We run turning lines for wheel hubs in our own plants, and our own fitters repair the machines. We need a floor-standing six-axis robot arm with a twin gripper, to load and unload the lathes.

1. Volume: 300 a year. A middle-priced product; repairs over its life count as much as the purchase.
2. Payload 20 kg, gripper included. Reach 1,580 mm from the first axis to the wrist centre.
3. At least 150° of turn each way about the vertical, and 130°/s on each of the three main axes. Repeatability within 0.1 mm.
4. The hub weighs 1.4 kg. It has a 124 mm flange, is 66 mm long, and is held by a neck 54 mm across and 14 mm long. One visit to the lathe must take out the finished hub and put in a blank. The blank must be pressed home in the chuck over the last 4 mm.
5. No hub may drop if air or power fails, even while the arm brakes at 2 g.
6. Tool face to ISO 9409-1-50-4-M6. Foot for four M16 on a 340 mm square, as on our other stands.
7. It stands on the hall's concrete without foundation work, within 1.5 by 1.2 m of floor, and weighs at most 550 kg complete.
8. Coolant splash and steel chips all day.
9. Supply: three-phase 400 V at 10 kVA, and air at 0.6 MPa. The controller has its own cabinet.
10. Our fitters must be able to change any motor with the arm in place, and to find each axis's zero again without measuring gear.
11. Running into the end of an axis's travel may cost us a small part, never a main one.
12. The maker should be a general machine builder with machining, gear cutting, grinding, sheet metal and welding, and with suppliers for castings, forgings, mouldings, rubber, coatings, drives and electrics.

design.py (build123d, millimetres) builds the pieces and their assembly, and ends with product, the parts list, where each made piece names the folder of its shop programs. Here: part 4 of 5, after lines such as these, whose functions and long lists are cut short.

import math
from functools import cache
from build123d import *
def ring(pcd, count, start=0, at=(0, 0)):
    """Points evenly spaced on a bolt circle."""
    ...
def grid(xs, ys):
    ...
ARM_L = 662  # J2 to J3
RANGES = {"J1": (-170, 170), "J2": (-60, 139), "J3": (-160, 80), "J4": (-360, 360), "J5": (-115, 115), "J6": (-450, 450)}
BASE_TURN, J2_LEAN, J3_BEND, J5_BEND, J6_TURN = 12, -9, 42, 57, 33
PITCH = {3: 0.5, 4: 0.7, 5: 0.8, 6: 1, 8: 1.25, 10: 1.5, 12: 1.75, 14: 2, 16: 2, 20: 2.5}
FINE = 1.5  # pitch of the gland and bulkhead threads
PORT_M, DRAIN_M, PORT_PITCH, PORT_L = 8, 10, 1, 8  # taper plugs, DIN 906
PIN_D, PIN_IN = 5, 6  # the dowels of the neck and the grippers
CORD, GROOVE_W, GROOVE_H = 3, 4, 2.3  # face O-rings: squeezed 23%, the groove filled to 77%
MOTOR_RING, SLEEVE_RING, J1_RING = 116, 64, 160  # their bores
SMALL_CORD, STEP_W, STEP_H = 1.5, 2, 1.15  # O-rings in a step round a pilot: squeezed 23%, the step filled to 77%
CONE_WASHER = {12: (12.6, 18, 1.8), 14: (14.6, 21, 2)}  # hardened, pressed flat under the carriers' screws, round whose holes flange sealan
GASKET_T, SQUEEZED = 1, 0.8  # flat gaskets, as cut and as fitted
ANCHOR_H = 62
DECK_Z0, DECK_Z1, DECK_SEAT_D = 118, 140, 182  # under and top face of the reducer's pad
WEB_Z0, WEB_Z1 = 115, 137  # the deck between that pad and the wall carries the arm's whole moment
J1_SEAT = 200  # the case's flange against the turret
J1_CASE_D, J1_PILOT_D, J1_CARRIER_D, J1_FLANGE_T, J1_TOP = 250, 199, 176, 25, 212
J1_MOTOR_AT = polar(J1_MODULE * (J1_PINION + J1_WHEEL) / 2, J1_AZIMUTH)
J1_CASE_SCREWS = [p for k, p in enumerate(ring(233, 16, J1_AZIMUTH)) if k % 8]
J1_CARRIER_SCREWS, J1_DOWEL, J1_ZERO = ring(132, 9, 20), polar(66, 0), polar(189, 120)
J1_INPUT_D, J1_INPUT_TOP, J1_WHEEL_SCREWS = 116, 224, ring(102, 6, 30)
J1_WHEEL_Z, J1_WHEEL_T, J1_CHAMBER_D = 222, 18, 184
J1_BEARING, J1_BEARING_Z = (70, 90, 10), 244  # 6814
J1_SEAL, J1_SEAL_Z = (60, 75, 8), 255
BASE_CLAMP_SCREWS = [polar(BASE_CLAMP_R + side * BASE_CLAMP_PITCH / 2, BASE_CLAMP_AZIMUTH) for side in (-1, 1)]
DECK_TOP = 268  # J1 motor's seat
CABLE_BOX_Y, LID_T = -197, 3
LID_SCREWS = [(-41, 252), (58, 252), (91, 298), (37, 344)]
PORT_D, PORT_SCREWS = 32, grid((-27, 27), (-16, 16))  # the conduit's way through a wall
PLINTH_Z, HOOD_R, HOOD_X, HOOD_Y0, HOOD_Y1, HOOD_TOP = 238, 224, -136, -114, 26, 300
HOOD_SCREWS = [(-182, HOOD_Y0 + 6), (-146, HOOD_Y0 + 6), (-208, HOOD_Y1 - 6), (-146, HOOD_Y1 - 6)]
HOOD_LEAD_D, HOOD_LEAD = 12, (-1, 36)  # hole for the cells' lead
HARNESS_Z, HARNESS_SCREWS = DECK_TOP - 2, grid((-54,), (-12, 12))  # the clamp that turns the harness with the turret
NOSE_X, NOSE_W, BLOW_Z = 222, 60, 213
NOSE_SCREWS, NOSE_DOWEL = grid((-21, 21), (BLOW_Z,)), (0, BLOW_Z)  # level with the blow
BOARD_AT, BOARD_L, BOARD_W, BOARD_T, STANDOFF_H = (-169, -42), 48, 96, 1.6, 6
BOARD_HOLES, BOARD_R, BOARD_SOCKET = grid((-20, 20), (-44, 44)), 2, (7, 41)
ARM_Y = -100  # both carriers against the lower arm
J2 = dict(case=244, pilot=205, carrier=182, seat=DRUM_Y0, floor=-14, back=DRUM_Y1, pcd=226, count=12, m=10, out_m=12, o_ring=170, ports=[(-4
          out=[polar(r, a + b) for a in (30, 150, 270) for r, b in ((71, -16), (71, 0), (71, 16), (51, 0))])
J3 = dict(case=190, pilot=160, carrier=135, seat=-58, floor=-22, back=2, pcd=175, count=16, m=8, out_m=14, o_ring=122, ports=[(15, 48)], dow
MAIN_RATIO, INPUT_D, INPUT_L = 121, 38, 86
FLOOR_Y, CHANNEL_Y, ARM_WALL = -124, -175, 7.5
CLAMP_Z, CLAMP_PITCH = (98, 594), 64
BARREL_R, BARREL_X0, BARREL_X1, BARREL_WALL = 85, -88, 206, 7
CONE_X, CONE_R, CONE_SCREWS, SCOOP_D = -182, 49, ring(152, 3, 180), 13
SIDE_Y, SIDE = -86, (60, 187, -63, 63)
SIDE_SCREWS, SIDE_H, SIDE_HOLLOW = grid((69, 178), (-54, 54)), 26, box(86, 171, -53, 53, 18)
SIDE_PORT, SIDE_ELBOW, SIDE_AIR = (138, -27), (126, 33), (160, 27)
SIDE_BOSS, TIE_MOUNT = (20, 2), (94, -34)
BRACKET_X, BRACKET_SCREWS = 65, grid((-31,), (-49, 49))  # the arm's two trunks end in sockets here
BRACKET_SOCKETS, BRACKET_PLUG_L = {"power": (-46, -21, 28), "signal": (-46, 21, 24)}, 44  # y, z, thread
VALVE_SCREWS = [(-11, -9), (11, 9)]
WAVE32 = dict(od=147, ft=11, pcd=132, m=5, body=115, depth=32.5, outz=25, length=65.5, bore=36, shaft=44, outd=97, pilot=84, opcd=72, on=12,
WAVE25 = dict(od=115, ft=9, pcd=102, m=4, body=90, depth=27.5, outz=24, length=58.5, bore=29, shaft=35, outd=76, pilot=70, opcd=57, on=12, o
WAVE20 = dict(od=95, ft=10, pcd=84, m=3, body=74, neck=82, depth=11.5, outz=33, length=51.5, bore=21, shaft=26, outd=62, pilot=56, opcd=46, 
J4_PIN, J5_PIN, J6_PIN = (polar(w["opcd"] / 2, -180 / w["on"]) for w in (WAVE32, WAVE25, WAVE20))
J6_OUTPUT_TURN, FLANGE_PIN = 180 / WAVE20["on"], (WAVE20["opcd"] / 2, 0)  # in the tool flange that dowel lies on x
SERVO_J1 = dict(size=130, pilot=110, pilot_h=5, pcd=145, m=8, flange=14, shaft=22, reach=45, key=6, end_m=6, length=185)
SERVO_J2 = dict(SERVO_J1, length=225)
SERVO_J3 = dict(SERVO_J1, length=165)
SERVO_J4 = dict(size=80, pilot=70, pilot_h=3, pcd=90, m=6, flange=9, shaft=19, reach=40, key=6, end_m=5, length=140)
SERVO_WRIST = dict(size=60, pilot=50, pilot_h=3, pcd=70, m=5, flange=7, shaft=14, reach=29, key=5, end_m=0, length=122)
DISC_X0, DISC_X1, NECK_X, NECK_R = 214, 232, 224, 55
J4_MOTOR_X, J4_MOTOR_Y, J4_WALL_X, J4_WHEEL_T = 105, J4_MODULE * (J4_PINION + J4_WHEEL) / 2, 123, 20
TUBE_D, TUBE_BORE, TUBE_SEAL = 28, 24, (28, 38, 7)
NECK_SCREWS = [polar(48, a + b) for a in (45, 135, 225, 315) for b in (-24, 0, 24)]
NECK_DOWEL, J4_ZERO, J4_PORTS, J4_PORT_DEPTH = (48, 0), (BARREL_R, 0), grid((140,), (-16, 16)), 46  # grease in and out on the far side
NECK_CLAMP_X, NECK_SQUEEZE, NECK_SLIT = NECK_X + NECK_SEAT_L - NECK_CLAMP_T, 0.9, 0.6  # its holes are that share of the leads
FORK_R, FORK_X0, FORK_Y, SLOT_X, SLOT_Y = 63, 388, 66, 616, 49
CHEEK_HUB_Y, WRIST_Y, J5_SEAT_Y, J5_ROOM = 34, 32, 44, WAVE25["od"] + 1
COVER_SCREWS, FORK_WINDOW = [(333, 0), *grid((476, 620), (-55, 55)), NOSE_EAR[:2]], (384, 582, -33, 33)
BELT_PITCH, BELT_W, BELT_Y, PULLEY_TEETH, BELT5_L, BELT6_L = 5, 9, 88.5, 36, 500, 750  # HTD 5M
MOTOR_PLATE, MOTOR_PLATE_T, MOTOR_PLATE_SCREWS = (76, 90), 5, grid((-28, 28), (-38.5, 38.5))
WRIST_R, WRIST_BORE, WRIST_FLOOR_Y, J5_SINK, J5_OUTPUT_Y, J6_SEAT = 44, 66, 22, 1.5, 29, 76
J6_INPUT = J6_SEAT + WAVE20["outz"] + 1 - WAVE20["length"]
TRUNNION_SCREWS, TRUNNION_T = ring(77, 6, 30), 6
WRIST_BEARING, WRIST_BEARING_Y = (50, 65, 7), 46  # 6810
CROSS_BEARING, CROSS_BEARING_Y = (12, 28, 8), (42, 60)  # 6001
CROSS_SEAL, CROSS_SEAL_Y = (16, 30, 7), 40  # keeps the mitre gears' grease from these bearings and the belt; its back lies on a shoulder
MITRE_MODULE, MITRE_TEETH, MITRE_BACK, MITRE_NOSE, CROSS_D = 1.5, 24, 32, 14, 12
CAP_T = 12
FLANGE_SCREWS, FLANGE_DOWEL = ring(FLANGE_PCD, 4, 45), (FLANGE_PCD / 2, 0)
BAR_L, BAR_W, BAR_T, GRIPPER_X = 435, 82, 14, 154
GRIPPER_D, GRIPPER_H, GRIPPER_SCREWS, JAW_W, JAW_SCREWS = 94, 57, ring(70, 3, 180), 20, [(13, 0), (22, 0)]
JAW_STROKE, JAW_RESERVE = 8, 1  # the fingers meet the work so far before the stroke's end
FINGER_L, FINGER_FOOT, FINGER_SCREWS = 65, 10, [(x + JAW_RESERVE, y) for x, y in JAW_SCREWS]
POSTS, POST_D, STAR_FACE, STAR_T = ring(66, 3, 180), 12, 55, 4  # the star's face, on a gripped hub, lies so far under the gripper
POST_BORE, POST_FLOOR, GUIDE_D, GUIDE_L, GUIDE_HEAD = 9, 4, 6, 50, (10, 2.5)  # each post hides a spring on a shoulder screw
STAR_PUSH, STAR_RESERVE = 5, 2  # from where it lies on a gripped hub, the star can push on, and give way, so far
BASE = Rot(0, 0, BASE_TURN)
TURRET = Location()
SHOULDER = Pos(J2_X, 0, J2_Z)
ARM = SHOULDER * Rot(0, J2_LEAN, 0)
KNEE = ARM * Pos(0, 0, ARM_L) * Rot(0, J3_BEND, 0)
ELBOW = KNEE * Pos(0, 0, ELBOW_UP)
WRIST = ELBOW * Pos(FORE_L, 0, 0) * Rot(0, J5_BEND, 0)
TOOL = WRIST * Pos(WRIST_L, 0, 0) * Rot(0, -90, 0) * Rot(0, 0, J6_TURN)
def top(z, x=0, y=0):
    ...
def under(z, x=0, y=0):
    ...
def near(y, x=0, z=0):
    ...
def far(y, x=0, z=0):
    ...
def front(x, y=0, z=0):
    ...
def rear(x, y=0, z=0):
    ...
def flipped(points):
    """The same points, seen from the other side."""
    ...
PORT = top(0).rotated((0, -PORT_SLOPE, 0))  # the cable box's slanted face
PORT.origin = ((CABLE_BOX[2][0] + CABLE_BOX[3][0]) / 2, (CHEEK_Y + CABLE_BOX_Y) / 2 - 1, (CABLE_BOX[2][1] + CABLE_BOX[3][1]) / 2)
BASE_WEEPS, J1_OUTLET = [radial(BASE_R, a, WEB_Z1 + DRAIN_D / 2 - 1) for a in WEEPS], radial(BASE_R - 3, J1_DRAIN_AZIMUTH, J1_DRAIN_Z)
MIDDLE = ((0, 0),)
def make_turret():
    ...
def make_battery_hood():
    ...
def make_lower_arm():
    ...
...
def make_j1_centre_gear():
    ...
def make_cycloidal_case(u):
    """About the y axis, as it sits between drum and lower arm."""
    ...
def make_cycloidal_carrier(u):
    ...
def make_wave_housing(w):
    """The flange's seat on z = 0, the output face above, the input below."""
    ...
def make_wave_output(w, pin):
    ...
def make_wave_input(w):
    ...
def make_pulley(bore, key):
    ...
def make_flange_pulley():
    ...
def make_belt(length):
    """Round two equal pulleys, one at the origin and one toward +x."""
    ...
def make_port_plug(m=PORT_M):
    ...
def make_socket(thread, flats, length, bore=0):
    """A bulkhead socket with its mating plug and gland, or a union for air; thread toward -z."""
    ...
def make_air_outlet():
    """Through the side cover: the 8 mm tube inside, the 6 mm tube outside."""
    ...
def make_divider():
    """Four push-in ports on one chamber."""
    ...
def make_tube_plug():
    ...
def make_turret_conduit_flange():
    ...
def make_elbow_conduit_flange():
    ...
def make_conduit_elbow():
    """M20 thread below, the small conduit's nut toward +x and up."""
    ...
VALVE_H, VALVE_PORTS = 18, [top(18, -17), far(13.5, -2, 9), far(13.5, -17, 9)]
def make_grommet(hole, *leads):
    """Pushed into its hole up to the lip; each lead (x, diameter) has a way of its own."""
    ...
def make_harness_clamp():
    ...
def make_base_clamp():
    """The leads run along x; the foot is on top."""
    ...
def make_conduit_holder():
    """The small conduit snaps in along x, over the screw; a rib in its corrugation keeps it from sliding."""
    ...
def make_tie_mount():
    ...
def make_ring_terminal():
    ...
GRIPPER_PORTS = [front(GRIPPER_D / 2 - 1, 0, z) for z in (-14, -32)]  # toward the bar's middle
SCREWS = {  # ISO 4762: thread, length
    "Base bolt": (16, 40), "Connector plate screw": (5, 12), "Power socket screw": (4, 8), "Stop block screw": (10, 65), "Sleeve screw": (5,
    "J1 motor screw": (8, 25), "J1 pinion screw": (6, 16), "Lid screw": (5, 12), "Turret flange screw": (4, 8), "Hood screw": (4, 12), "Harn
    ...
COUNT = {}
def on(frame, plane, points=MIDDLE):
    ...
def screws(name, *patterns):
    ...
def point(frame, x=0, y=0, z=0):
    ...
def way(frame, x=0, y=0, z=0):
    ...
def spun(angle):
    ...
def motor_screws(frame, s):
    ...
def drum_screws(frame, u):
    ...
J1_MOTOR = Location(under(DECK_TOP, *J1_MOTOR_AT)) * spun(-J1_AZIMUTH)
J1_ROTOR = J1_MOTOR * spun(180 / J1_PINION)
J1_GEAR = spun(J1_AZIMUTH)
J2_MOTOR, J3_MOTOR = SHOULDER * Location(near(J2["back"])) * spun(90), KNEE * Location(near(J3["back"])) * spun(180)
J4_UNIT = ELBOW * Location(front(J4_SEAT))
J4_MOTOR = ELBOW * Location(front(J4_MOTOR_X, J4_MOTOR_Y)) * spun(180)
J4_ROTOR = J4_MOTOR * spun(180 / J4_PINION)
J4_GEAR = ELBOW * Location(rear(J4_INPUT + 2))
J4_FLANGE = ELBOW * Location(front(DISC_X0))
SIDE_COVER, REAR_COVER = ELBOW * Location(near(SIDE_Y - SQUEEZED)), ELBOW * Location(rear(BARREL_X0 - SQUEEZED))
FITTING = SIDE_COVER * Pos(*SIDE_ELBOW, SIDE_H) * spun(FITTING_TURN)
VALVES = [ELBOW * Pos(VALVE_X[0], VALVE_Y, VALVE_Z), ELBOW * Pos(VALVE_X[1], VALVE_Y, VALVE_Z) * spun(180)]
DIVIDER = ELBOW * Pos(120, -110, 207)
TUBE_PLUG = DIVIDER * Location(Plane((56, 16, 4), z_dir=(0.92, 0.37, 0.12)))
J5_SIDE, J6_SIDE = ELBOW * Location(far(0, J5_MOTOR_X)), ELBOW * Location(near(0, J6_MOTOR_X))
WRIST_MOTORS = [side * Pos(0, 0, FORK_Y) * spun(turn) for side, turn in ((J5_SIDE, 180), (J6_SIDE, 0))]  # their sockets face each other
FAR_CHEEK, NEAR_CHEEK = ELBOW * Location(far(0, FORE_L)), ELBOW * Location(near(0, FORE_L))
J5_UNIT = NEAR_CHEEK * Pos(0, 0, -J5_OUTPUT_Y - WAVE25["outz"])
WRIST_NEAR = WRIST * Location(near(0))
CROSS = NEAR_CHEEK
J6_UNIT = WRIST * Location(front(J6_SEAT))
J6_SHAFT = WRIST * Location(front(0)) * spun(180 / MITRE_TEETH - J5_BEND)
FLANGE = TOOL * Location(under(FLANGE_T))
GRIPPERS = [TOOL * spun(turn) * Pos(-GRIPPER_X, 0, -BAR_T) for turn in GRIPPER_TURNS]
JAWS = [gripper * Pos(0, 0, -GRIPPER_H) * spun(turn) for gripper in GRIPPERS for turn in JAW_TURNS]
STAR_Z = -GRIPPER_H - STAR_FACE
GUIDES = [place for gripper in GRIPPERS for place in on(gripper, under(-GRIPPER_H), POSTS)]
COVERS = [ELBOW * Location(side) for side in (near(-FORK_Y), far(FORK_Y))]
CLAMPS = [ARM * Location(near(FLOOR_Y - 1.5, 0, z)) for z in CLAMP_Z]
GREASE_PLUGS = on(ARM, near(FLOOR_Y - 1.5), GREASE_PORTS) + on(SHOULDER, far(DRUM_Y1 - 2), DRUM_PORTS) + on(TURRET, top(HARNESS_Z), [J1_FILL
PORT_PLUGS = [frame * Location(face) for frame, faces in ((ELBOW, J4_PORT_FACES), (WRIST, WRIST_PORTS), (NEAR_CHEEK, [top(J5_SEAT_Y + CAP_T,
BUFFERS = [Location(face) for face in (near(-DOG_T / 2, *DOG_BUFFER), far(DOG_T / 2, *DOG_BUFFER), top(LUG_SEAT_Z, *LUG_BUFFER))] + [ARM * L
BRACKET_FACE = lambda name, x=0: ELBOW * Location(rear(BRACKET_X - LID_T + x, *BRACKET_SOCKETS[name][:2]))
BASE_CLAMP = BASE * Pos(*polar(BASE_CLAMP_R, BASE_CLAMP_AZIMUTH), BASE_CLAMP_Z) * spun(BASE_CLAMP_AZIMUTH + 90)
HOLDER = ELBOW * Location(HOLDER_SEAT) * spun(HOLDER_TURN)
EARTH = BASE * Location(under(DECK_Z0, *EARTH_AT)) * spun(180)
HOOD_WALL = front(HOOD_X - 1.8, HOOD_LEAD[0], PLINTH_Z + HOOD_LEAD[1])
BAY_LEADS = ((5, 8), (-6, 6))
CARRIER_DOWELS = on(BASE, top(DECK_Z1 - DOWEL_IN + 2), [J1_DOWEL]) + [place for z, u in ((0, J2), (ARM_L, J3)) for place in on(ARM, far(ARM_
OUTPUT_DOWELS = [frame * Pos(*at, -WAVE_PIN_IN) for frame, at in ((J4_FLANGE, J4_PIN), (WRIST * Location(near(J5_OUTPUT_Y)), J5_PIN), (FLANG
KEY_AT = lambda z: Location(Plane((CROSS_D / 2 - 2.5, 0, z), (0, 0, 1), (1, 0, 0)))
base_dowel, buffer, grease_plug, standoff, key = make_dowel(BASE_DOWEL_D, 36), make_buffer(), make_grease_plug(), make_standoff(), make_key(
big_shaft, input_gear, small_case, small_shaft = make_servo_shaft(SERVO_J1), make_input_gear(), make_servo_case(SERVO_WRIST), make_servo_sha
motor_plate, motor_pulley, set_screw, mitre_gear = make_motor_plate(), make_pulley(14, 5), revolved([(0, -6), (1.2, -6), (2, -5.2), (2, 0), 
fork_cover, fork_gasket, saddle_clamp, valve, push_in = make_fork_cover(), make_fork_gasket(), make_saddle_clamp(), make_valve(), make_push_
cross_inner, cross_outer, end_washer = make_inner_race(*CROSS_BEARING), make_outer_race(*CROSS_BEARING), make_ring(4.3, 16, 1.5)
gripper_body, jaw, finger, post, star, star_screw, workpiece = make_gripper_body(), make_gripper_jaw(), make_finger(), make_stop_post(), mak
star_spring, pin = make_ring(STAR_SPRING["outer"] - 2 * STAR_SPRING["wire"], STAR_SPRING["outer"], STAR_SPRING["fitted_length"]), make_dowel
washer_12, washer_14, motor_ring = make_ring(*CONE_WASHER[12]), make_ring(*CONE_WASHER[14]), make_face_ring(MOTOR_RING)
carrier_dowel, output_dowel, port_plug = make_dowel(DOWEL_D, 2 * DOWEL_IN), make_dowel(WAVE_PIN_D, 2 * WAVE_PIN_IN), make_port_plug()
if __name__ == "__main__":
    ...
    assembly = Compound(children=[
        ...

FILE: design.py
        BASE * Pos(0, 0, DECK_Z0) * make_sleeve_liner(),  # Sleeve liner-1
        BASE_CLAMP * make_base_clamp(),  # Base harness clamp-1
        *screws("Base clamp screw", on(BASE, under(WEB_Z0 - 4), flipped(BASE_CLAMP_SCREWS))),  # Base clamp screw
        BASE * make_j1_carrier(),  # J1 reducer carrier-1
        BASE * Pos(0, 0, DECK_Z1) * make_face_ring(J1_RING),  # J1 carrier O-ring-1
        BASE * Location(under(DECK_Z0)) * make_face_ring(SLEEVE_RING),  # Sleeve O-ring-1
        *[place * washer_12 for place in on(BASE, under(DECK_Z0), flipped(J1_CARRIER_SCREWS)) + on(ARM, near(FLOOR_Y), J2["out"])],  # Conical washer M12
        *[place * carrier_dowel for place in CARRIER_DOWELS],  # Carrier dowel
        EARTH * make_ring_terminal(),  # Earth terminal-1
        *screws("Earth screw", on(EARTH, top(1))),  # Earth screw
        *screws("J1 carrier screw", on(BASE, under(DECK_Z0 - CONE_WASHER[12][2]), flipped(J1_CARRIER_SCREWS))),  # J1 carrier screw
        TURRET * make_j1_case(),  # J1 reducer case-1
        Pos(0, 0, J1_SEAT + 6) * make_o_ring(J1_PILOT_D - 5, 3),  # J1 O-ring-1
        *screws("J1 case screw", on(TURRET, under(J1_SEAT - J1_FLANGE_T), flipped(J1_CASE_SCREWS))),  # J1 case screw
        J1_GEAR * make_j1_centre_gear(),  # J1 reducer centre gear-1
        J1_GEAR * Pos(0, 0, J1_WHEEL_Z) * make_j1_wheel(),  # J1 wheel-1
        *screws("J1 wheel screw", on(J1_GEAR, top(J1_WHEEL_Z + J1_WHEEL_T), J1_WHEEL_SCREWS)),  # J1 wheel screw
        Pos(0, 0, J1_BEARING_Z) * make_inner_race(*J1_BEARING),  # J1 bearing inner ring-1
        Pos(0, 0, J1_BEARING_Z) * make_outer_race(*J1_BEARING),  # J1 bearing outer ring-1
        Location(under(J1_SEAL_Z + J1_SEAL[2])) * make_lip_seal(*J1_SEAL),  # J1 lip seal-1
        TURRET * make_turret(),  # Turret-1
        J1_MOTOR * make_servo_case(SERVO_J1),  # J1 motor-1
        *[place * Rot(180, 0, 0) * motor_ring for place in (J1_MOTOR, J2_MOTOR, J3_MOTOR)],  # Motor O-ring
        J1_ROTOR * big_shaft,  # J1 motor shaft-1
        *screws("J1 motor screw", motor_screws(J1_MOTOR, SERVO_J1)),  # J1 motor screw
        J1_ROTOR * Pos(0, 0, SHOULDER_H) * make_j1_pinion(),  # J1 pinion-1
        J1_ROTOR * Pos(0, 0, SERVO_J1["reach"] + 0.5) * make_ring(6.4, 30, 2),  # J1 pinion washer-1
        *screws("J1 pinion screw", on(J1_ROTOR, top(SERVO_J1["reach"] + 2.5))),  # J1 pinion screw
        Location(near(CABLE_BOX_Y)) * make_cable_box_lid(),  # Cable box lid-1
        *screws("Lid screw", on(TURRET, near(CABLE_BOX_Y - LID_T), LID_SCREWS)),  # Lid screw
        Location(PORT) * make_turret_conduit_flange(),  # Turret conduit flange-1
        *screws("Turret flange screw", on(TURRET, PORT.offset(4), PORT_SCREWS)),  # Turret flange screw
        Pos(0, 0, HARNESS_Z) * make_harness_clamp(),  # Harness clamp-1
        *screws("Harness screw", on(TURRET, top(HARNESS_Z + 4), HARNESS_SCREWS)),  # Harness screw
        Pos(0, 0, PLINTH_Z) * make_hood_gasket(),  # Hood gasket-1
        Pos(0, 0, PLINTH_Z + SQUEEZED) * make_battery_hood(),  # Battery hood-1
        Location(HOOD_WALL) * make_grommet(HOOD_LEAD_D, (0, 4)),  # Hood grommet-1
        *screws("Hood screw", on(TURRET, top(PLINTH_Z + SQUEEZED + 5), HOOD_SCREWS)),  # Hood screw
        *[place * standoff for place in on(TURRET, top(PLINTH_Z, *BOARD_AT), BOARD_HOLES)],  # Board pillar
        Pos(*BOARD_AT, PLINTH_Z + STANDOFF_H) * make_battery_board(),  # Battery board-1
        *screws("Board screw", on(TURRET, top(PLINTH_Z + STANDOFF_H + BOARD_T, *BOARD_AT), BOARD_HOLES)),  # Board screw
        TURRET * make_stop_dog(),  # Stop dog-1
        Location(front(NOSE_X - 14, *NOSE_DOWEL)) * make_dowel(12, 22),  # Dog dowel-1
        *screws("Dog screw", on(TURRET, front(NOSE_X + DOG_FOOT), NOSE_SCREWS)),  # Dog screw
        *[place * buffer for place in BUFFERS],  # Buffer
        SHOULDER * make_cycloidal_case(J2),  # J2 reducer case-1
        ARM * make_cycloidal_carrier(J2),  # J2 reducer carrier-1
        J2_MOTOR * Pos(0, 0, SHOULDER_H) * input_gear,  # J2 reducer input gear-1
        SHOULDER * Location(far(J2["seat"] + 7)) * make_o_ring(J2["pilot"] - 5, 3),  # J2 O-ring-1
        *screws("J2 case screw", drum_screws(SHOULDER, J2)),  # J2 case screw
        J2_MOTOR * make_servo_case(SERVO_J2),  # J2 motor-1
        J2_MOTOR * big_shaft,  # J2 motor shaft-1
        *screws("J2 motor screw", motor_screws(J2_MOTOR, SERVO_J2)),  # J2 motor screw
        *screws("J2 input screw", on(J2_MOTOR, top(SHOULDER_H + INPUT_L - 8))),  # J2 input screw
        ARM * make_lower_arm(),  # Lower arm-1
        ARM * Location(far(ARM_Y)) * make_face_ring(J2["o_ring"]),  # J2 carrier O-ring-1
        ARM * Location(far(ARM_Y, 0, ARM_L)) * make_face_ring(J3["o_ring"]),  # J3 carrier O-ring-1
        *[place * washer_14 for place in on(ARM, near(FLOOR_Y, 0, ARM_L), J3["out"])],  # Conical washer M14
        *screws("J2 carrier screw", on(ARM, near(FLOOR_Y - CONE_WASHER[12][2]), J2["out"])),  # J2 carrier screw
        *screws("J3 carrier screw", on(ARM, near(FLOOR_Y - CONE_WASHER[14][2], 0, ARM_L), J3["out"])),  # J3 carrier screw
        *[place * grease_plug for place in GREASE_PLUGS],  # Grease plug
        *[place * port_plug for place in PORT_PLUGS],  # Port plug
        BASE * Location(J1_OUTLET) * make_port_plug(DRAIN_M),  # Drain plug-1
        *[place * saddle_clamp for place in CLAMPS],  # Conduit clamp
        *screws("Clamp screw", *(on(clamp, top(1.5), grid((-CLAMP_PITCH / 2, CLAMP_PITCH / 2), (0,))) for clamp in CLAMPS)),  # Clamp screw
        KNEE * make_cycloidal_case(J3),  # J3 reducer case-1
        ARM * Pos(0, 0, ARM_L) * make_cycloidal_carrier(J3),  # J3 reducer carrier-1
        J3_MOTOR * Pos(0, 0, SHOULDER_H) * input_gear,  # J3 reducer input gear-1
        KNEE * Location(far(J3["seat"] + 7)) * make_o_ring(J3["pilot"] - 5, 3),  # J3 O-ring-1
        *screws("J3 case screw", drum_screws(KNEE, J3)),  # J3 case screw
        J3_MOTOR * make_servo_case(SERVO_J3),  # J3 motor-1
        J3_MOTOR * big_shaft,  # J3 motor shaft-1
        *screws("J3 motor screw", motor_screws(J3_MOTOR, SERVO_J3)),  # J3 motor screw
        *screws("J3 input screw", on(J3_MOTOR, top(SHOULDER_H + INPUT_L - 8))),  # J3 input screw
        ELBOW * make_elbow_housing(),  # Elbow housing-1
        ELBOW * Location(BAY_EXIT.offset(0.6)) * make_grommet(BAY_EXIT_D, *BAY_LEADS),  # Bay grommet-1
        ELBOW * Location(front(BRACKET_X - LID_T)) * make_plug_bracket(),  # Plug bracket-1
        *screws("Bracket screw", on(ELBOW, rear(BRACKET_X - LID_T), BRACKET_SCREWS)),  # Bracket screw
        BRACKET_FACE("power") * make_socket(28, 34, BRACKET_PLUG_L),  # Arm power socket-1
        BRACKET_FACE("power", LID_T + 5) * make_nut(28, 33, 5),  # Arm power socket nut-1
        BRACKET_FACE("signal") * make_socket(24, 30, BRACKET_PLUG_L),  # Arm signal socket-1
        BRACKET_FACE("signal", LID_T + 5) * make_nut(24, 30, 5),  # Arm signal socket nut-1
        ELBOW * Location(rear(BARREL_X0)) * make_rear_gasket(),  # Rear gasket-1
        REAR_COVER * make_rear_cover(),  # Rear cover-1
        *screws("Rear cover screw", on(REAR_COVER, top(9), CONE_SCREWS)),  # Rear cover screw
        ELBOW * Location(near(SIDE_Y)) * make_side_gasket(),  # Side gasket-1
        SIDE_COVER * make_side_cover(),  # Side cover-1
        *screws("Side cover screw", on(SIDE_COVER, top(5), SIDE_SCREWS)),  # Side cover screw
        SIDE_COVER * Pos(*SIDE_PORT, SIDE_H) * make_elbow_conduit_flange(),  # Elbow conduit flange-1
        *screws("Elbow flange screw", on(SIDE_COVER, top(SIDE_H + 4, *SIDE_PORT), PORT_SCREWS)),  # Elbow flange screw
        FITTING * make_conduit_elbow(),  # Conduit elbow-1
        HOLDER * make_conduit_holder(),  # Conduit holder-1
        *screws("Holder screw", on(HOLDER, top(4))),  # Holder screw
        SIDE_COVER * Pos(*SIDE_AIR, SIDE_H) * make_air_outlet(),  # Air outlet-1
        SIDE_COVER * Pos(*TIE_MOUNT, SIDE_H) * spun(90) * make_tie_mount(),  # Tie mount-1
        *screws("Tie mount screw", on(SIDE_COVER, top(SIDE_H + 3), [TIE_MOUNT])),  # Tie mount screw
        *screws("Boss screw", on(ELBOW, near(-BARREL_R - 4), [SIDE_BOSS])),  # Boss screw
        *[place * valve for place in VALVES],  # Valve
        *screws("Valve screw", *(on(place, top(VALVE_H), VALVE_SCREWS) for place in VALVES)),  # Valve screw
        *[place * Location(port) * push_in for place in VALVES for port in VALVE_PORTS],  # Push-in fitting
        DIVIDER * make_divider(),  # Air divider-1
        TUBE_PLUG * make_tube_plug(),  # Tube plug-1
        J4_MOTOR * make_servo_case(SERVO_J4),  # J4 motor-1
        ELBOW * Location(rear(J4_MOTOR_X, J4_MOTOR_Y)) * make_step_ring(SERVO_J4["pilot"]),  # J4 motor O-ring-1
        J4_UNIT * make_step_ring(WAVE32["body"]),  # J4 O-ring-1
        J4_FLANGE * Location(under(0)) * make_step_ring(FLANGE_RING),  # J4 output O-ring-1
        J4_ROTOR * make_servo_shaft(SERVO_J4),  # J4 motor shaft-1
        *screws("J4 motor screw", motor_screws(J4_MOTOR, SERVO_J4)),  # J4 motor screw
        J4_ROTOR * Pos(0, 0, SHOULDER_H) * make_j4_pinion(),  # J4 pinion-1
        J4_ROTOR * Pos(0, 0, SERVO_J4["reach"] + 0.5) * make_ring(5.3, 25, 1.5),  # J4 pinion washer-1
        *screws("J4 pinion screw", on(J4_ROTOR, top(SERVO_J4["reach"] + 2))),  # J4 pinion screw
        J4_GEAR * make_j4_wheel(),  # J4 wheel-1
        *screws("J4 wheel screw", on(J4_GEAR, top(J4_WHEEL_T - 7), ring(WAVE32["ipcd"], 6))),  # J4 wheel screw
        J4_UNIT * make_wave_housing(WAVE32),  # J4 reducer housing-1
        J4_UNIT * make_wave_output(WAVE32, J4_PIN),  # J4 reducer output-1
        J4_UNIT * make_wave_input(WAVE32),  # J4 reducer input-1
        *screws("J4 unit screw", on(J4_UNIT, top(WAVE32["ft"]), ring(WAVE32["pcd"], 12))),  # J4 unit screw
        ELBOW * Location(front(J4_MOTOR_X)) * make_lip_seal(*TUBE_SEAL),  # J4 lip seal-1
        ELBOW * Location(front(BARREL_X1)) * make_dust_ring(),  # Dust ring-1
        J4_FLANGE * make_forearm_flange(),  # Forearm flange-1
        *screws("J4 output screw", on(J4_FLANGE, top(DISC_T - DISC_RECESS - 5.5), ring(WAVE32["opcd"], 12))),  # J4 output screw
        ELBOW * Location(front(NECK_X)) * make_cable_tube(),  # Cable tube-1
        ELBOW * Location(front(NECK_X - PIN_IN, *NECK_DOWEL)) * pin,  # Neck dowel-1
        ELBOW * make_forearm(),  # Forearm-1
        ELBOW * Location(front(NECK_CLAMP_X)) * make_neck_cable_clamp(),  # Neck cable clamp-1
        *screws("Neck screw", on(ELBOW, front(DISC_X1), NECK_SCREWS)),  # Neck screw
        *[place * small_case for place in WRIST_MOTORS],  # Wrist motor
        *[side * Pos(0, 0, FORK_Y) * small_shaft for side in (J5_SIDE, J6_SIDE)],  # Wrist motor shaft
        *[place * motor_plate for place in WRIST_MOTORS],  # Motor plate

        *screws("Wrist motor screw", *(motor_screws(place, SERVO_WRIST) for place in WRIST_MOTORS)),  # Wrist motor screw
        *screws("Motor plate screw", *(on(place, top(MOTOR_PLATE_T), MOTOR_PLATE_SCREWS) for place in WRIST_MOTORS)),  # Motor plate screw
        *[side * motor_pulley for side in (J5_SIDE, J6_SIDE)],  # Motor pulley
        *[side * Location(far(13, 0, PULLEY_Y0 + 4)) * set_screw for side in (J5_SIDE, J6_SIDE)],  # Pulley set screw
        J5_SIDE * Pos(0, 0, BELT_Y) * make_belt(BELT5_L),  # J5 belt-1
        J6_SIDE * Pos(0, 0, BELT_Y) * make_belt(BELT6_L),  # J6 belt-1
        *[place * fork_gasket for place in COVERS],  # Fork gasket
        *[place * Pos(0, 0, SQUEEZED) * fork_cover for place in COVERS],  # Fork cover
        *screws("Fork cover screw", *(on(place, top(SQUEEZED + 5), COVER_SCREWS) for place in COVERS)),  # Fork cover screw
        J5_UNIT * make_wave_housing(WAVE25),  # J5 reducer housing-1
        J5_UNIT * spun(-J5_BEND) * make_wave_output(WAVE25, J5_PIN),  # J5 reducer output-1
        J5_UNIT * make_wave_input(WAVE25),  # J5 reducer input-1
        *screws("J5 unit screw", on(J5_UNIT, under(0), ring(WAVE25["pcd"], 12))),  # J5 unit screw
        FAR_CHEEK * make_flange_pulley(),  # J5 pulley-1
        *screws("J5 pulley screw", on(FAR_CHEEK, top(PULLEY_Y1 - 5), ring(WAVE25["ipcd"], 6))),  # J5 pulley screw
        NEAR_CHEEK * Pos(0, 0, J5_SEAT_Y) * make_bearing_cap(),  # Bearing cap-1
        *screws("Bearing cap screw", on(NEAR_CHEEK, top(J5_SEAT_Y + CAP_T), ring(WAVE25["pcd"], 6))),  # Bearing cap screw
        NEAR_CHEEK * Pos(0, 0, WRIST_BEARING_Y) * make_inner_race(*WRIST_BEARING),  # Wrist bearing inner ring-1
        NEAR_CHEEK * Pos(0, 0, WRIST_BEARING_Y) * make_outer_race(*WRIST_BEARING),  # Wrist bearing outer ring-1
        WRIST * make_wrist_body(),  # Wrist body-1
        *screws("J5 output screw", on(WRIST, near(WRIST_FLOOR_Y + J5_SINK), ring(WAVE25["opcd"], 12))),  # J5 output screw
        WRIST * Location(near(-WRIST_Y)) * make_step_ring(WRIST_BORE),  # Trunnion O-ring-1
        J6_UNIT * make_step_ring(WAVE20["body"]),  # J6 O-ring-1
        WRIST_NEAR * make_trunnion(),  # Trunnion-1
        *screws("Trunnion screw", on(WRIST_NEAR, top(WRIST_Y + TRUNNION_T), TRUNNION_SCREWS)),  # Trunnion screw
        *[CROSS * Pos(0, 0, z) * cross_inner for z in CROSS_BEARING_Y],  # Cross bearing inner ring
        *[CROSS * Pos(0, 0, z) * cross_outer for z in CROSS_BEARING_Y],  # Cross bearing outer ring
        CROSS * Location(under(CROSS_SEAL_Y)) * make_lip_seal(*CROSS_SEAL),  # Cross shaft lip seal-1
        CROSS * make_bearing_spacer(),  # Bearing spacer-1
        CROSS * make_cross_shaft(),  # Cross shaft-1
        CROSS * Pos(0, 0, TRUNNION_END) * make_pulley_spacer(),  # Pulley spacer-1
        CROSS * make_pulley(CROSS_D, 4),  # J6 pulley-1
        *[shaft * mitre_gear for shaft in (CROSS, J6_SHAFT)],  # Mitre gear
        *[shaft * KEY_AT(z) * key for shaft, z in ((CROSS, MITRE_KEY), (J6_SHAFT, MITRE_KEY), (CROSS, PULLEY_KEY))],  # Key
        *[shaft * Location(end) * end_washer for shaft, end in ((CROSS, under(MITRE_NOSE)), (J6_SHAFT, under(MITRE_NOSE)), (CROSS, top(PULLEY_Y1 - 5)))],  # Shaft end washer
        *screws("Shaft end screw", on(CROSS, under(MITRE_NOSE - 1.5)), on(J6_SHAFT, under(MITRE_NOSE - 1.5)), on(CROSS, top(PULLEY_Y1 - 3.5))),  # Shaft end screw
        J6_SHAFT * make_j6_stub(),  # J6 stub shaft-1
        *screws("Stub screw", on(J6_SHAFT, under(J6_INPUT - STUB_T), ring(WAVE20["ipcd"], 6))),  # Stub screw
        J6_UNIT * make_wave_housing(WAVE20),  # J6 reducer housing-1
        FLANGE * spun(J6_OUTPUT_TURN) * Pos(0, 0, -WAVE20["outz"]) * make_wave_output(WAVE20, J6_PIN),  # J6 reducer output-1
        J6_SHAFT * Pos(0, 0, J6_SEAT) * make_wave_input(WAVE20),  # J6 reducer input-1
        *screws("J6 unit screw", on(J6_UNIT, top(WAVE20["ft"]), ring(WAVE20["pcd"], 12))),  # J6 unit screw
        FLANGE * make_tool_flange(),  # Tool flange-1
        *screws("Tool flange screw", on(FLANGE, top(FLANGE_T - 10), ring(WAVE20["opcd"], 8, J6_OUTPUT_TURN))),  # Tool flange screw
        *[place * output_dowel for place in OUTPUT_DOWELS],  # Output dowel
        TOOL * make_centring_plug(),  # Centring plug-1
        TOOL * Pos(*FLANGE_DOWEL, -10) * make_dowel(6, 16),  # Tool dowel-1
        TOOL * make_tool_bar(),  # Tool bar-1
        *screws("Bar screw", on(TOOL, under(6.5 - BAR_T), FLANGE_SCREWS)),  # Bar screw
        *[place * pin for place in on(TOOL, top(-BAR_T - PIN_IN - 1), BAR_DOWELS)],  # Gripper dowel
        *[place * gripper_body for place in GRIPPERS],  # Gripper body
        *screws("Gripper screw", on(TOOL, top(0), BAR_SCREWS)),  # Gripper screw
        *[place * Location(port) * push_in for place in GRIPPERS for port in GRIPPER_PORTS],  # Push-in fitting
        *[place * Pos(JAW_RESERVE, 0, 0) * jaw for place in JAWS],  # Gripper jaw
        *[place * Pos(0, 0, -1) * finger for place in JAWS],  # Finger
        *screws("Finger screw", *(on(place, under(-1 - FINGER_FOOT), FINGER_SCREWS) for place in JAWS)),  # Finger screw
        *[place * post for place in GUIDES],  # Stop post
        *[place * Pos(0, 0, POST_FLOOR) * star_spring for place in GUIDES],  # Star spring
        *[place * Pos(0, 0, STAR_Z) * star for place in GRIPPERS],  # Stop star
        *[place * star_screw for place in GUIDES],  # Star screw
        *[place * Pos(0, 0, STAR_Z) * workpiece for place in GRIPPERS],  # Workpiece
    ])

    # ================================================================ The product
    ORANGE, DARK, BLACK = "#d9763a paint", "#2b2d30 paint", "blackened steel"

    def made(folder, material, finish, **more):
        return {"folder": folder, "material": material, "finish": finish, **more}

    def bought(name, material, finish, grams, threads=None, **more):
        return {"bought": name, "material": material, "finish": finish, "grams": grams, **({"threads": threads} if threads else {}), **more}

    def thread(plane, points, m, depth, male=False, pitch=None):
        return [{"male": male, "d": m, "pitch": pitch or PITCH[m], "from": point(Location(plane), x, y), "to": point(Location(plane), x, y, -depth)} for x, y in points]

    def servo(name, what, s, grams):
        shaft = round(0.42 * s["shaft"] ** 2)  # the end that is drawn; the rotor counts with the case
        return {name: bought(what, "steel", "#1d1e20 paint", grams - shaft),
                name + " shaft": bought(what, "alloy steel", "bright steel", shaft, s["end_m"] and thread(top(s["reach"]), MIDDLE, s["end_m"], 16))}

    def cycloidal(axis, what, u, grams):
        return {f"{axis} reducer case": bought(what, "alloy steel", ORANGE, grams * 0.4, thread(far(u["seat"]), ring(u["pcd"], u["count"], 180 / u["count"]), u["m"], 24)),
                f"{axis} reducer carrier": bought(what, "alloy steel", "grey steel", grams * 0.6, thread(near(ARM_Y), u["out"], u["out_m"], 24)),
                f"{axis} reducer input gear": bought(what, "alloy steel", "bright steel", 430)}

    def wave(axis, what, w, grams, finish="grey steel"):
        return {f"{axis} reducer housing": bought(what, "alloy steel", finish, grams[0]),
                f"{axis} reducer output": bought(what, "bearing steel", "bright steel", grams[1], thread(top(w["outz"]), ring(w["opcd"], w["on"]), w["om"], 2 * w["om"])),
                f"{axis} reducer input": bought(what, "alloy steel", "bright steel", grams[2], thread(under(w["outz"] + 1 - w["length"]), ring(w["ipcd"], 6), w["im"], 1.5 * w["im"]))}

    def bearing(name, what, grams):
        return {f"{name} {race} ring": bought(what, "bearing steel", "bright steel", round(grams * share)) for race, share in (("inner", 0.3), ("outer", 0.7))}

    def socket(name, what, m, grams):
        return {name: bought(what, "brass", "nickel", grams, thread(top(0), MIDDLE, m, 14, True, FINE)),
                name + " nut": bought(f"lock nut M{m}x1.5", "brass", "nickel", m / 2, thread(under(0), MIDDLE, m, {28: 5, 24: 5, 12: 4}[m], False, FINE))}

    J1_UNIT = "cycloidal reducer, hollow, size 100C, 36.75 to 1, 980 N m, with its main bearings and centre gear"
    GRIPPER = "pneumatic three-jaw gripper cylinder, bore 63, 16 stroke on the diameter, with a closing spring: 395 N a jaw at 0.5 MPa, 180 N of it without air"
    pieces = {
        "Floor plate": made("floor_plate", "mild steel S235", DARK), "Base": made("base", "cast iron", DARK),
        "Connector plate": made("connector_plate", "mild steel S235", "zinc steel"), "Rating plate": made("rating_plate", "aluminium 5052-H32", "aluminium"),
        "Stop block": made("stop_block", "steel C45", BLACK), "Stop dog": made("stop_dog", "mild steel S235", BLACK), "Cable sleeve": made("cable_sleeve", "steel C45", BLACK),
        "Sleeve liner": made("sleeve_liner", "acetal (POM)", "white plastic"),
        "J1 wheel": made("j1_wheel", "case-hardening steel 16MnCr5", "grey steel"), "J1 pinion": made("j1_pinion", "case-hardening steel 16MnCr5", "grey steel"),
        "Turret": made("turret", "ductile iron", ORANGE), "Cable box lid": made("cable_box_lid", "aluminium 5052-H32", ORANGE),
        "Battery hood": made("battery_hood", "aluminium A356", ORANGE), "Battery board": made("battery_board", "FR4", "green plastic"),
        "Lower arm": made("lower_arm", "ductile iron", ORANGE), "Elbow housing": made("elbow_housing", "aluminium A356", ORANGE),
        "Rear cover": made("rear_cover", "aluminium A356", ORANGE), "Side cover": made("side_cover", "aluminium A356", ORANGE),
        "J4 wheel": made("j4_wheel", "case-hardening steel 16MnCr5", "grey steel"), "J4 pinion": made("j4_pinion", "case-hardening steel 16MnCr5", "grey steel"),
        "Dust ring": made("dust_ring", "steel C45", BLACK), "Forearm flange": made("forearm_flange", "steel C45", ORANGE), "Cable tube": made("cable_tube", "stainless steel 303", "bright steel"),
        "Forearm": made("forearm", "aluminium A356", ORANGE), "Fork cover": made("fork_cover", "aluminium A356", ORANGE),
        **{f"{name} gasket": made(f"{name.lower()}_gasket", "rubber NBR", "black rubber") for name in ("Fork", "Rear", "Side", "Connector", "Hood")},
        "Neck cable clamp": made("neck_cable_clamp", "rubber NBR", "black rubber"), "Plug bracket": made("plug_bracket", "mild steel S235", "zinc steel"),
        "Motor plate": made("motor_plate", "mild steel S235", "zinc steel"), "Bearing cap": made("bearing_cap", "aluminium 6061-T6", "aluminium"),
        "Wrist body": made("wrist_body", "aluminium A356", ORANGE), "Trunnion": made("trunnion", "steel C45", BLACK), "Cross shaft": made("cross_shaft", "alloy steel 42CrMo4", "bright steel"),
        **{f"{name} spacer": made(f"{name.lower()}_spacer", "free-cutting steel 11SMnPb30", BLACK) for name in ("Pulley", "Bearing")},
        "J6 stub shaft": made("j6_stub", "alloy steel 42CrMo4", "bright steel"),
        "Tool flange": made("tool_flange", "alloy steel 42CrMo4", BLACK), "Centring plug": made("centring_plug", "steel C45", BLACK),
        "Tool bar": made("tool_bar", "aluminium 6061-T6", "aluminium"), "Finger": made("finger", "steel C45", "#6b5a40 zinc steel"),
        "Stop post": made("stop_post", "acetal (POM)", "white plastic"), "Stop star": made("stop_star", "aluminium 5052-H32", "aluminium"), "Star spring": made("star_spring", "spring steel", "bright steel"),
        "Workpiece": bought("turned wheel hub, flange 124, the work that the arm carries", "steel", "bright steel", 1400, prop=True),
        **{name: {"bought": f"ISO4762 M{m}x{length}", "finish": BLACK} for name, (m, length) in SCREWS.items()},
        **{name: {"bought": "ISO4762 M{}x{}".format(*SCREWS[name]), "finish": ORANGE} for name in ("J2 carrier screw", "J3 carrier screw", "Lid screw", "Hood screw", "Side cover screw", "Rear cover screw", "Boss screw", "Neck screw")},
        "Anchor stud": bought("chemical anchor stud M20, above the floor", "steel", "zinc steel", 150, thread(top(ANCHOR_H), MIDDLE, 20, ANCHOR_H, True)),
        "Anchor washer": {"bought": "ISO7089 M20"}, "Anchor nut": {"bought": "ISO4032 M20"}, "Base dowel": {"bought": "ISO2338 12x36"}, "Tool dowel": {"bought": "ISO2338 6x16"},
        "Carrier dowel": {"bought": "ISO2338 10x24"}, "Dog dowel": {"bought": "ISO2338 12x22"}, "Neck dowel": {"bought": "ISO2338 5x12"}, "Gripper dowel": {"bought": "ISO2338 5x12"}, "Output dowel": {"bought": "ISO2338 4x8"},
        "Star screw": bought(f"socket shoulder screw with low head, {GUIDE_D} x {GUIDE_L}, M5", "alloy steel", "bright steel", 14, thread(top(0), MIDDLE, 5, 9.5, True)), "Pulley set screw": {"bought": "ISO4026 M4x6"},
        "Power socket": bought("heavy-duty modular connector, size 16B, keyed, with its hood: three modules of 3 poles of 40 A and 4 of 10 A at 830 V, one of 12 poles of 10 A at 250 V, earth on its frame", "aluminium", "#4a4d50 paint", 620),
        **socket("Signal socket", "circular signal connector M24, 32 poles, shielded, keyed, with its plug", 24, 150),
        **socket("Arm power socket", "circular power connector M28, keyed, crimp contacts, with its plug: 4 poles of 25 A and 18 of 8 A, 500 V", 28, 130),
        **socket("Arm signal socket", "circular signal connector M24, 32 poles, shielded, keyed, crimp contacts, with its plug", 24, 100),
        **socket("Air inlet", "bulkhead push-in union M12x1.5 for 8 mm tube", 12, 25),
        "J1 reducer carrier": bought(J1_UNIT, "alloy steel", "grey steel", 10500, thread(under(DECK_Z1), flipped(J1_CARRIER_SCREWS), 12, 22)),
        "J1 reducer case": bought(J1_UNIT, "alloy steel", "grey steel", 7800),
        "J1 reducer centre gear": bought(J1_UNIT, "alloy steel", "bright steel", 1200, thread(top(J1_INPUT_TOP), J1_WHEEL_SCREWS, 5, 10)),
        **cycloidal("J2", "cycloidal reducer, two-stage, size 110E, 121 to 1, 1078 N m, with its main bearings and input gear", J2, 17000),
        **cycloidal("J3", "cycloidal reducer, two-stage, size 40E, 121 to 1, 412 N m, with its main bearings and input gear", J3, 8900),
        **wave("J4", "strain wave reducer with crossed roller bearing, hollow, size 32, 50 to 1, 76 N m, bore 36, output with spigot 84 and dowel hole", WAVE32, (3060, 900, 400)),
        **wave("J5", "strain wave reducer with crossed roller bearing, hollow, size 25, 80 to 1, 63 N m, bore 29, output with spigot 70 and dowel hole", WAVE25, (1428, 420, 200)),
        **wave("J6", "strain wave reducer with crossed roller bearing, hollow, size 20, 50 to 1, 25 N m, bore 21, output with spigot 56 and dowel hole", WAVE20, (938, 276, 120), BLACK),
        **servo("J1 motor", "AC servo motor 130, 400 V 2 kW, 6.4 N m at 3000 rpm, with 24 V brake, oil seal, and a thermal protector in the winding that its 17-bit absolute encoder reports", SERVO_J1, 9000),
        **servo("J2 motor", "AC servo motor 130, 400 V 3.5 kW, 11.1 N m at 3000 rpm, with 24 V brake, oil seal, and a thermal protector in the winding that its 17-bit absolute encoder reports", SERVO_J2, 12500),
        **servo("J3 motor", "AC servo motor 130, 400 V 1.5 kW, 4.8 N m at 3000 rpm, with 24 V brake, oil seal, and a thermal protector in the winding that its 17-bit absolute encoder reports", SERVO_J3, 7000),
        **servo("J4 motor", "AC servo motor 80, 400 V 750 W, 2.4 N m at 3000 rpm, with 24 V brake, oil seal, and a thermal protector in the winding that its 17-bit absolute encoder reports", SERVO_J4, 3100),
        **servo("Wrist motor", "AC servo motor 60, 400 V 400 W, 1.27 N m at 3000 rpm, with 24 V brake, and a thermal protector in the winding that its 17-bit absolute encoder reports", SERVO_WRIST, 1600),
        **bearing("J1 bearing", "ball bearing 6814 C3, 70 x 90 x 10", 135), **bearing("Wrist bearing", "thin section bearing 50 x 65 x 7, radial, 6.1 kN, C3, sealed", 52),
        **bearing("Cross bearing", "ball bearing 6001-2RS C3, 12 x 28 x 8", 22),
        **{f"{axis} O-ring": bought(f"O-ring {d - 5} x 3", "rubber NBR", "black rubber", 5) for axis, d in (("J1", J1_PILOT_D), ("J2", J2["pilot"]), ("J3", J3["pilot"]))},
        **{f"{name} O-ring": bought(f"O-ring {bore} x {CORD} for a face groove", "rubber NBR", "black rubber", bore * 0.028)
           for name, bore in (("Motor", MOTOR_RING), ("Sleeve", SLEEVE_RING), ("J1 carrier", J1_RING), ("J2 carrier", J2["o_ring"]), ("J3 carrier", J3["o_ring"]))},
        **{f"{name} O-ring": bought(f"O-ring {bore} x {SMALL_CORD} for a face groove", "rubber NBR", "black rubber", bore * 0.007)
           for name, bore in (("J4 motor", SERVO_J4["pilot"]), ("J4", WAVE32["body"]), ("J4 output", FLANGE_RING), ("Trunnion", WRIST_BORE), ("J6", WAVE20["body"]))},
        **{f"Conical washer M{m}": bought("conical washer for cap screws, hardened, {} x {} x {}".format(*sizes), "steel", ORANGE, m / 6) for m, sizes in CONE_WASHER.items()},
        "Earth terminal": bought("crimp ring terminal M5, 6 mm2", "copper", "tin", 1.5),
        "J1 lip seal": bought("radial shaft seal 60 x 75 x 8", "rubber NBR", "black rubber", 20), "J4 lip seal": bought("radial shaft seal 28 x 38 x 7", "rubber NBR", "black rubber", 6),
        "Cross shaft lip seal": bought("radial shaft seal 16 x 30 x 7", "rubber NBR", "black rubber", 5),
        "J1 pinion washer": bought("shaft end washer 6.4 x 30 x 2", "steel", BLACK, 10), "J4 pinion washer": bought("shaft end washer 5.3 x 25 x 1.5", "steel", BLACK, 5),
        "Shaft end washer": bought("shaft end washer 4.3 x 16 x 1.5", "steel", BLACK, 2), "Key": bought("parallel key 4 x 4 x 12, DIN 6885 A", "steel", "bright steel", 1.4),
        "Mitre gear": bought("mitre gear, module 1.5, 24 teeth, hardened, bore 12 with keyway", "alloy steel", "grey steel", 75),
        "Motor pulley": bought("timing pulley HTD 5M, 36 teeth, 9 mm belt, bore 14, keyway", "aluminium 6061", "aluminium", 95, thread(far(15, 0, PULLEY_Y0 + 4), MIDDLE, 4, 8)),
        "J6 pulley": bought("timing pulley HTD 5M, 36 teeth, 9 mm belt, without flanges, bore 12, keyway", "aluminium 6061", "aluminium", 95),
        "J5 pulley": bought("timing pulley HTD 5M, 36 teeth, 9 mm belt, without flanges, for a 42 mm hub", "aluminium 6061", "aluminium", 55),
        **{f"{axis} belt": bought(f"timing belt round-tooth 5 mm, 9 wide, endless, {length} long, {length // BELT_PITCH} teeth", "rubber", "black rubber", length * 0.03, flexible=True) for axis, length in (("J5", BELT5_L), ("J6", BELT6_L))},
        "Buffer": bought("polyurethane stop buffer 28 x 14 with M6 stud", "TPU", "#c9b36a plastic", 18, thread(top(0), MIDDLE, 6, 8, True)),
        "Grease plug": bought("screw plug M8 with hexagon socket and sealant-coated thread", "steel", ORANGE, 9, thread(top(0), MIDDLE, 8, 8, True)),
        "Drain plug": bought("taper screw plug DIN906 M10x1, steel, hexagon socket 5", "steel", BLACK, 4, thread(top(0), MIDDLE, DRAIN_M, PORT_L, True, PORT_PITCH)),
        "Port plug": bought("taper screw plug DIN906 M8x1, steel, hexagon socket 4", "steel", BLACK, 2.5, thread(top(0), MIDDLE, PORT_M, PORT_L, True, PORT_PITCH)),
        "Board pillar": bought("brass board pillar, 6 high, 5.5 across flats, with M3 stud and M3 hole", "brass", "brass", 1.3, thread(top(0), MIDDLE, 3, 6, True) + thread(top(STANDOFF_H), MIDDLE, 3, 5)),
        "Turret conduit flange": bought("flange connector 45 degrees for 40 mm corrugated conduit", "PA6", "black plastic", 35),
        "Elbow conduit flange": bought("flanged angle box, 70 degrees, for 40 mm corrugated conduit", "PA6", "black plastic", 75),
        "Conduit elbow": bought("metal elbow, 45 degrees, M20x1.5, for 21 mm corrugated conduit", "zinc", "zinc steel", 90, thread(top(0), MIDDLE, 20, 7, True, FINE)),
        "Conduit clamp": bought("saddle clamp for 40 mm conduit", "steel", BLACK, 30),
        "Harness clamp": bought("split cable clamp with a rubber insert for eight leads, foot for two M5", "PA6", "black plastic", 30),
        "Base harness clamp": bought("split cable clamp with a rubber insert for eight leads, hanging from a foot for two M5", "PA6", "black plastic", 60),
        "Conduit holder": bought("snap-in holder with a locking rib for 21 mm corrugated conduit, for one M5", "PA6", "black plastic", 6),
        "Hood grommet": bought("push-in cable grommet for a 12 hole and a 4 mm lead", "rubber NBR", "black rubber", 2),
        "Bay grommet": bought("slit push-in cable grommet for a 28 hole and two leads, 8 and 6 mm", "rubber NBR", "black rubber", 7),
        "Tie mount": bought("cable tie mount for an M4 screw, 22 x 15", "PA6", "black plastic", 2.5),
        "Valve": bought("solenoid valve 5/2, M5 ports, 24 V 2.5 W, with silencer", "aluminium", "black plastic", 110, [t for port in VALVE_PORTS for t in thread(port, MIDDLE, 5, 6)]),
        "Push-in fitting": bought("push-in fitting M5 for 6 mm tube", "brass", "#2a4fc0 plastic", 5, thread(top(0), MIDDLE, 5, 5, True)),
        "Air outlet": bought("bulkhead push-in reducing union M12x1.5, 8 to 6 mm tube", "brass", "#2a4fc0 plastic", 16, thread(top(0), MIDDLE, 12, 7, True, FINE)),
        "Air divider": bought("push-in four-way divider for 6 mm tube", "PBT", "#2a4fc0 plastic", 10), "Tube plug": bought("push-in cap for 6 mm tube", "PBT", "white plastic", 2),
        "Gripper body": bought(GRIPPER, "aluminium", "aluminium", 900, thread(top(0), GRIPPER_SCREWS, 8, 16) + thread(under(-GRIPPER_H), POSTS, 5, 10) + [t for port in GRIPPER_PORTS for t in thread(port, MIDDLE, 5, 7)]),
        "Gripper jaw": bought(GRIPPER, "alloy steel", "grey steel", 70, thread(under(-1), JAW_SCREWS, 4, 8)),
    }
    COUNT.update({"Anchor stud": 4, "Anchor washer": 4, "Anchor nut": 4, "Base dowel": 2, "Board pillar": 4, "Buffer": len(BUFFERS), "Gripper dowel": 4, "Star spring": 6, "Grease plug": len(GREASE_PLUGS), "Motor O-ring": 3, "Port plug": len(PORT_PLUGS), "Conical washer M12": 21, "Conical washer M14": 6, "Conduit clamp": 2, "Valve": 2, "Motor plate": 2, "Wrist motor": 2,
                  "Fork gasket": 2, "Fork cover": 2, "Cross bearing inner ring": 2, "Cross bearing outer ring": 2, "Gripper body": 2, "Stop post": 6, "Stop star": 2, "Star screw": 6, "Workpiece": 2})

    def each(*names):
        """Copies: "Valve" gives all, "Valve-2" one, ("Valve", 1, 2) a run."""
        out = []
        for name in names:
            if isinstance(name, tuple):
                out += [f"{name[0]}-{k}" for k in range(name[1], name[2] + 1)]
            else:
                out += [name] if name.rpartition("-")[2].isdigit() else each((name, 1, COUNT.get(name, 1)))
        return out

    bodies = {
        "base": each("Floor plate", "Base"),
        "turret": each("Turret", "J1 reducer case", "J1 O-ring", "J1 case screw", "J1 bearing outer ring", "J1 lip seal", "J1 motor", "J1 motor screw", "Cable box lid", "Lid screw", "Turret conduit flange",
                       "Turret flange screw", "Harness clamp", "Harness screw", "Hood gasket", "Battery hood", "Hood grommet", "Hood screw", "Board pillar", "Battery board", "Board screw", "Stop dog", "Dog dowel", "Dog screw", ("Buffer", 1, 3), "J2 reducer case", "J2 O-ring", "J2 case screw", "J2 motor", "J2 motor screw",
                       ("Grease plug", 4, 8), ("Motor O-ring", 1, 2)),
        "lower arm": each("Lower arm", "Buffer-4", "J2 reducer carrier", "J3 reducer carrier", "J2 carrier screw", "J3 carrier screw", ("Grease plug", 1, 3), "Conduit clamp", "Clamp screw",
                          "J2 carrier O-ring", "J3 carrier O-ring", ("Conical washer M12", 10, 21), "Conical washer M14", ("Carrier dowel", 2, 3)),
        "elbow": each("Elbow housing", "Motor O-ring-3", "Grease plug-9", "Rear gasket", "Side gasket", "Tube plug", "J3 reducer case", "J3 O-ring", "J3 case screw", "J3 motor", "J3 motor screw", "Rear cover", "Rear cover screw", "Side cover", "Side cover screw", "Elbow conduit flange", "Elbow flange screw",
                      "Conduit elbow", "Conduit holder", "Holder screw", "Air outlet", "Boss screw", "Valve", "Valve screw", ("Push-in fitting", 1, 6), "Air divider", "Bay grommet", "J4 motor", "J4 motor screw", "J4 reducer housing", "J4 unit screw", "J4 lip seal", "Dust ring",
                      ("Buffer", 5, 6), ("Port plug", 1, 2), "J4 motor O-ring", "J4 O-ring", "Tie mount", "Tie mount screw",
                      "Plug bracket", "Bracket screw", "Arm power socket", "Arm power socket nut", "Arm signal socket", "Arm signal socket nut"),
        "forearm": each("Forearm", "J4 reducer output", "Forearm flange", "J4 output screw", "Cable tube", "Neck cable clamp", "Neck screw", "Wrist motor", "Motor plate", "Wrist motor screw", "Motor plate screw", "J5 belt", "J6 belt",
                        "Fork gasket", "Fork cover", "Fork cover screw", "J5 reducer housing", "J5 unit screw", "Bearing cap", "Bearing cap screw", "Wrist bearing outer ring", "J4 output O-ring", "Neck dowel", "Output dowel-1", "Port plug-5"),
        "wrist": each("Wrist body", "J5 reducer output", "J5 output screw", "Trunnion", "Trunnion screw", "Wrist bearing inner ring", "Cross bearing outer ring", "J6 reducer housing", "J6 unit screw",
                      "Trunnion O-ring", "J6 O-ring", "Cross shaft lip seal", "Output dowel-2", ("Port plug", 3, 4)),
        "tool": each("Tool flange", "J6 reducer output", "Tool flange screw", "Centring plug", "Tool dowel", "Tool bar", "Bar screw", "Gripper body", "Gripper screw", ("Push-in fitting", 7, 10),
                     "Output dowel-3", "Gripper dowel", "Stop post", "Star spring", "Star screw"),
        **{f"star {k}": each(f"Stop star-{k}", f"Workpiece-{k}") for k in (1, 2)},
        "J1 wheel": each("J1 reducer centre gear", "J1 wheel", "J1 wheel screw", "J1 bearing inner ring"),
        "J1 rotor": each("J1 motor shaft", "J1 pinion", "J1 pinion washer", "J1 pinion screw"),
        "J2 rotor": each("J2 motor shaft", "J2 reducer input gear", "J2 input screw"),
        "J3 rotor": each("J3 motor shaft", "J3 reducer input gear", "J3 input screw"),
        "J4 wheel": each("J4 reducer input", "J4 wheel", "J4 wheel screw"),
        "J4 rotor": each("J4 motor shaft", "J4 pinion", "J4 pinion washer", "J4 pinion screw"),
        "J5 input": each("J5 reducer input", "J5 pulley", "J5 pulley screw"),
        "J5 rotor": each("Wrist motor shaft-1", "Motor pulley-1", "Pulley set screw-1"),
        "J6 input": each("J6 reducer input", "J6 stub shaft", "Stub screw", "Mitre gear-2", "Key-2", "Shaft end washer-2", "Shaft end screw-2"),
        "cross shaft": each("Cross shaft", "Cross bearing inner ring", "Bearing spacer", "Pulley spacer", "J6 pulley", "Mitre gear-1", "Key-1", "Key-3", "Shaft end washer-1", "Shaft end washer-3", "Shaft end screw-1", "Shaft end screw-3"),
        "J6 rotor": each("Wrist motor shaft-2", "Motor pulley-2", "Pulley set screw-2"),
        **{f"jaw {k}": each(f"Gripper jaw-{k}", f"Finger-{k}", ("Finger screw", 2 * k - 1, 2 * k)) for k in range(1, 7)},
    }
    X, Y, Z = (1, 0, 0), (0, 1, 0), (0, 0, 1)

    def hinge(name, parent, moves, frame, axis, span=None, pose=0):
        return {"name": name, "type": "hinge", "on": parent, "moves": moves, "at": point(frame), "axis": way(frame, *axis), **({"range": [v - pose for v in span]} if span else {})}

    joints = [  # ranges from the zero: lower arm upright, forearm level, flange straight ahead. On this plate the lower arm meets the floor at 130 of J2
        hinge("J1", "base", "turret", TURRET, Z, RANGES["J1"], -BASE_TURN),
        hinge("J2", "turret", "lower arm", ARM, Y, RANGES["J2"], J2_LEAN),
        hinge("J3", "lower arm", "elbow", KNEE, Y, RANGES["J3"], J3_BEND),
        hinge("J4", "elbow", "forearm", ELBOW, X, RANGES["J4"]),
        hinge("J5", "forearm", "wrist", WRIST, Y, RANGES["J5"], J5_BEND),
        hinge("J6", "wrist", "tool", WRIST, X, RANGES["J6"], -J6_TURN),
        hinge("J1 wheel", "turret", "J1 wheel", TURRET, Z), hinge("J1 rotor", "turret", "J1 rotor", Pos(*J1_MOTOR_AT, DECK_TOP), Z),
        hinge("J2 rotor", "turret", "J2 rotor", SHOULDER, Y), hinge("J3 rotor", "elbow", "J3 rotor", KNEE, Y),
        hinge("J4 wheel", "elbow", "J4 wheel", J4_UNIT, Z), hinge("J4 rotor", "elbow", "J4 rotor", J4_MOTOR, Z),
        hinge("J5 input", "forearm", "J5 input", FAR_CHEEK, Z), hinge("J5 rotor", "forearm", "J5 rotor", J5_SIDE, Z),
        hinge("J6 input", "wrist", "J6 input", J6_SHAFT, Z), hinge("cross shaft", "wrist", "cross shaft", CROSS, Z), hinge("J6 rotor", "forearm", "J6 rotor", J6_SIDE, Z),
        *({"name": f"jaw {k}", "type": "slide", "on": "tool", "moves": f"jaw {k}", "at": point(place, 27), "axis": way(place, *X), "range": [0, JAW_STROKE - JAW_RESERVE]}
          for k, place in enumerate(JAWS, 1)),  # one piston and wedge move three jaws together, and without the work they close by the reserve too
        *({"name": f"star {k}", "type": "slide", "on": "tool", "moves": f"star {k}", "at": point(place, 0, 0, STAR_Z), "axis": way(place, 0, 0, -1), "range": [-STAR_RESERVE, STAR_PUSH],
           "after": {f"jaw {j}": JAW_STROKE - JAW_RESERVE for j in range(3 * k - 2, 3 * k + 1)}} for k, place in enumerate(GRIPPERS, 1)),  # as the jaws open it pushes the hub home in the chuck
    ]
    stops = [{"joint": f"star {k}", "at": at, "between": [f"Stop star-{k}", f"{stop}-{3 * k}"]} for k in (1, 2) for at, stop in ((-STAR_RESERVE, "Stop post"), (STAR_PUSH, "Star screw"))]
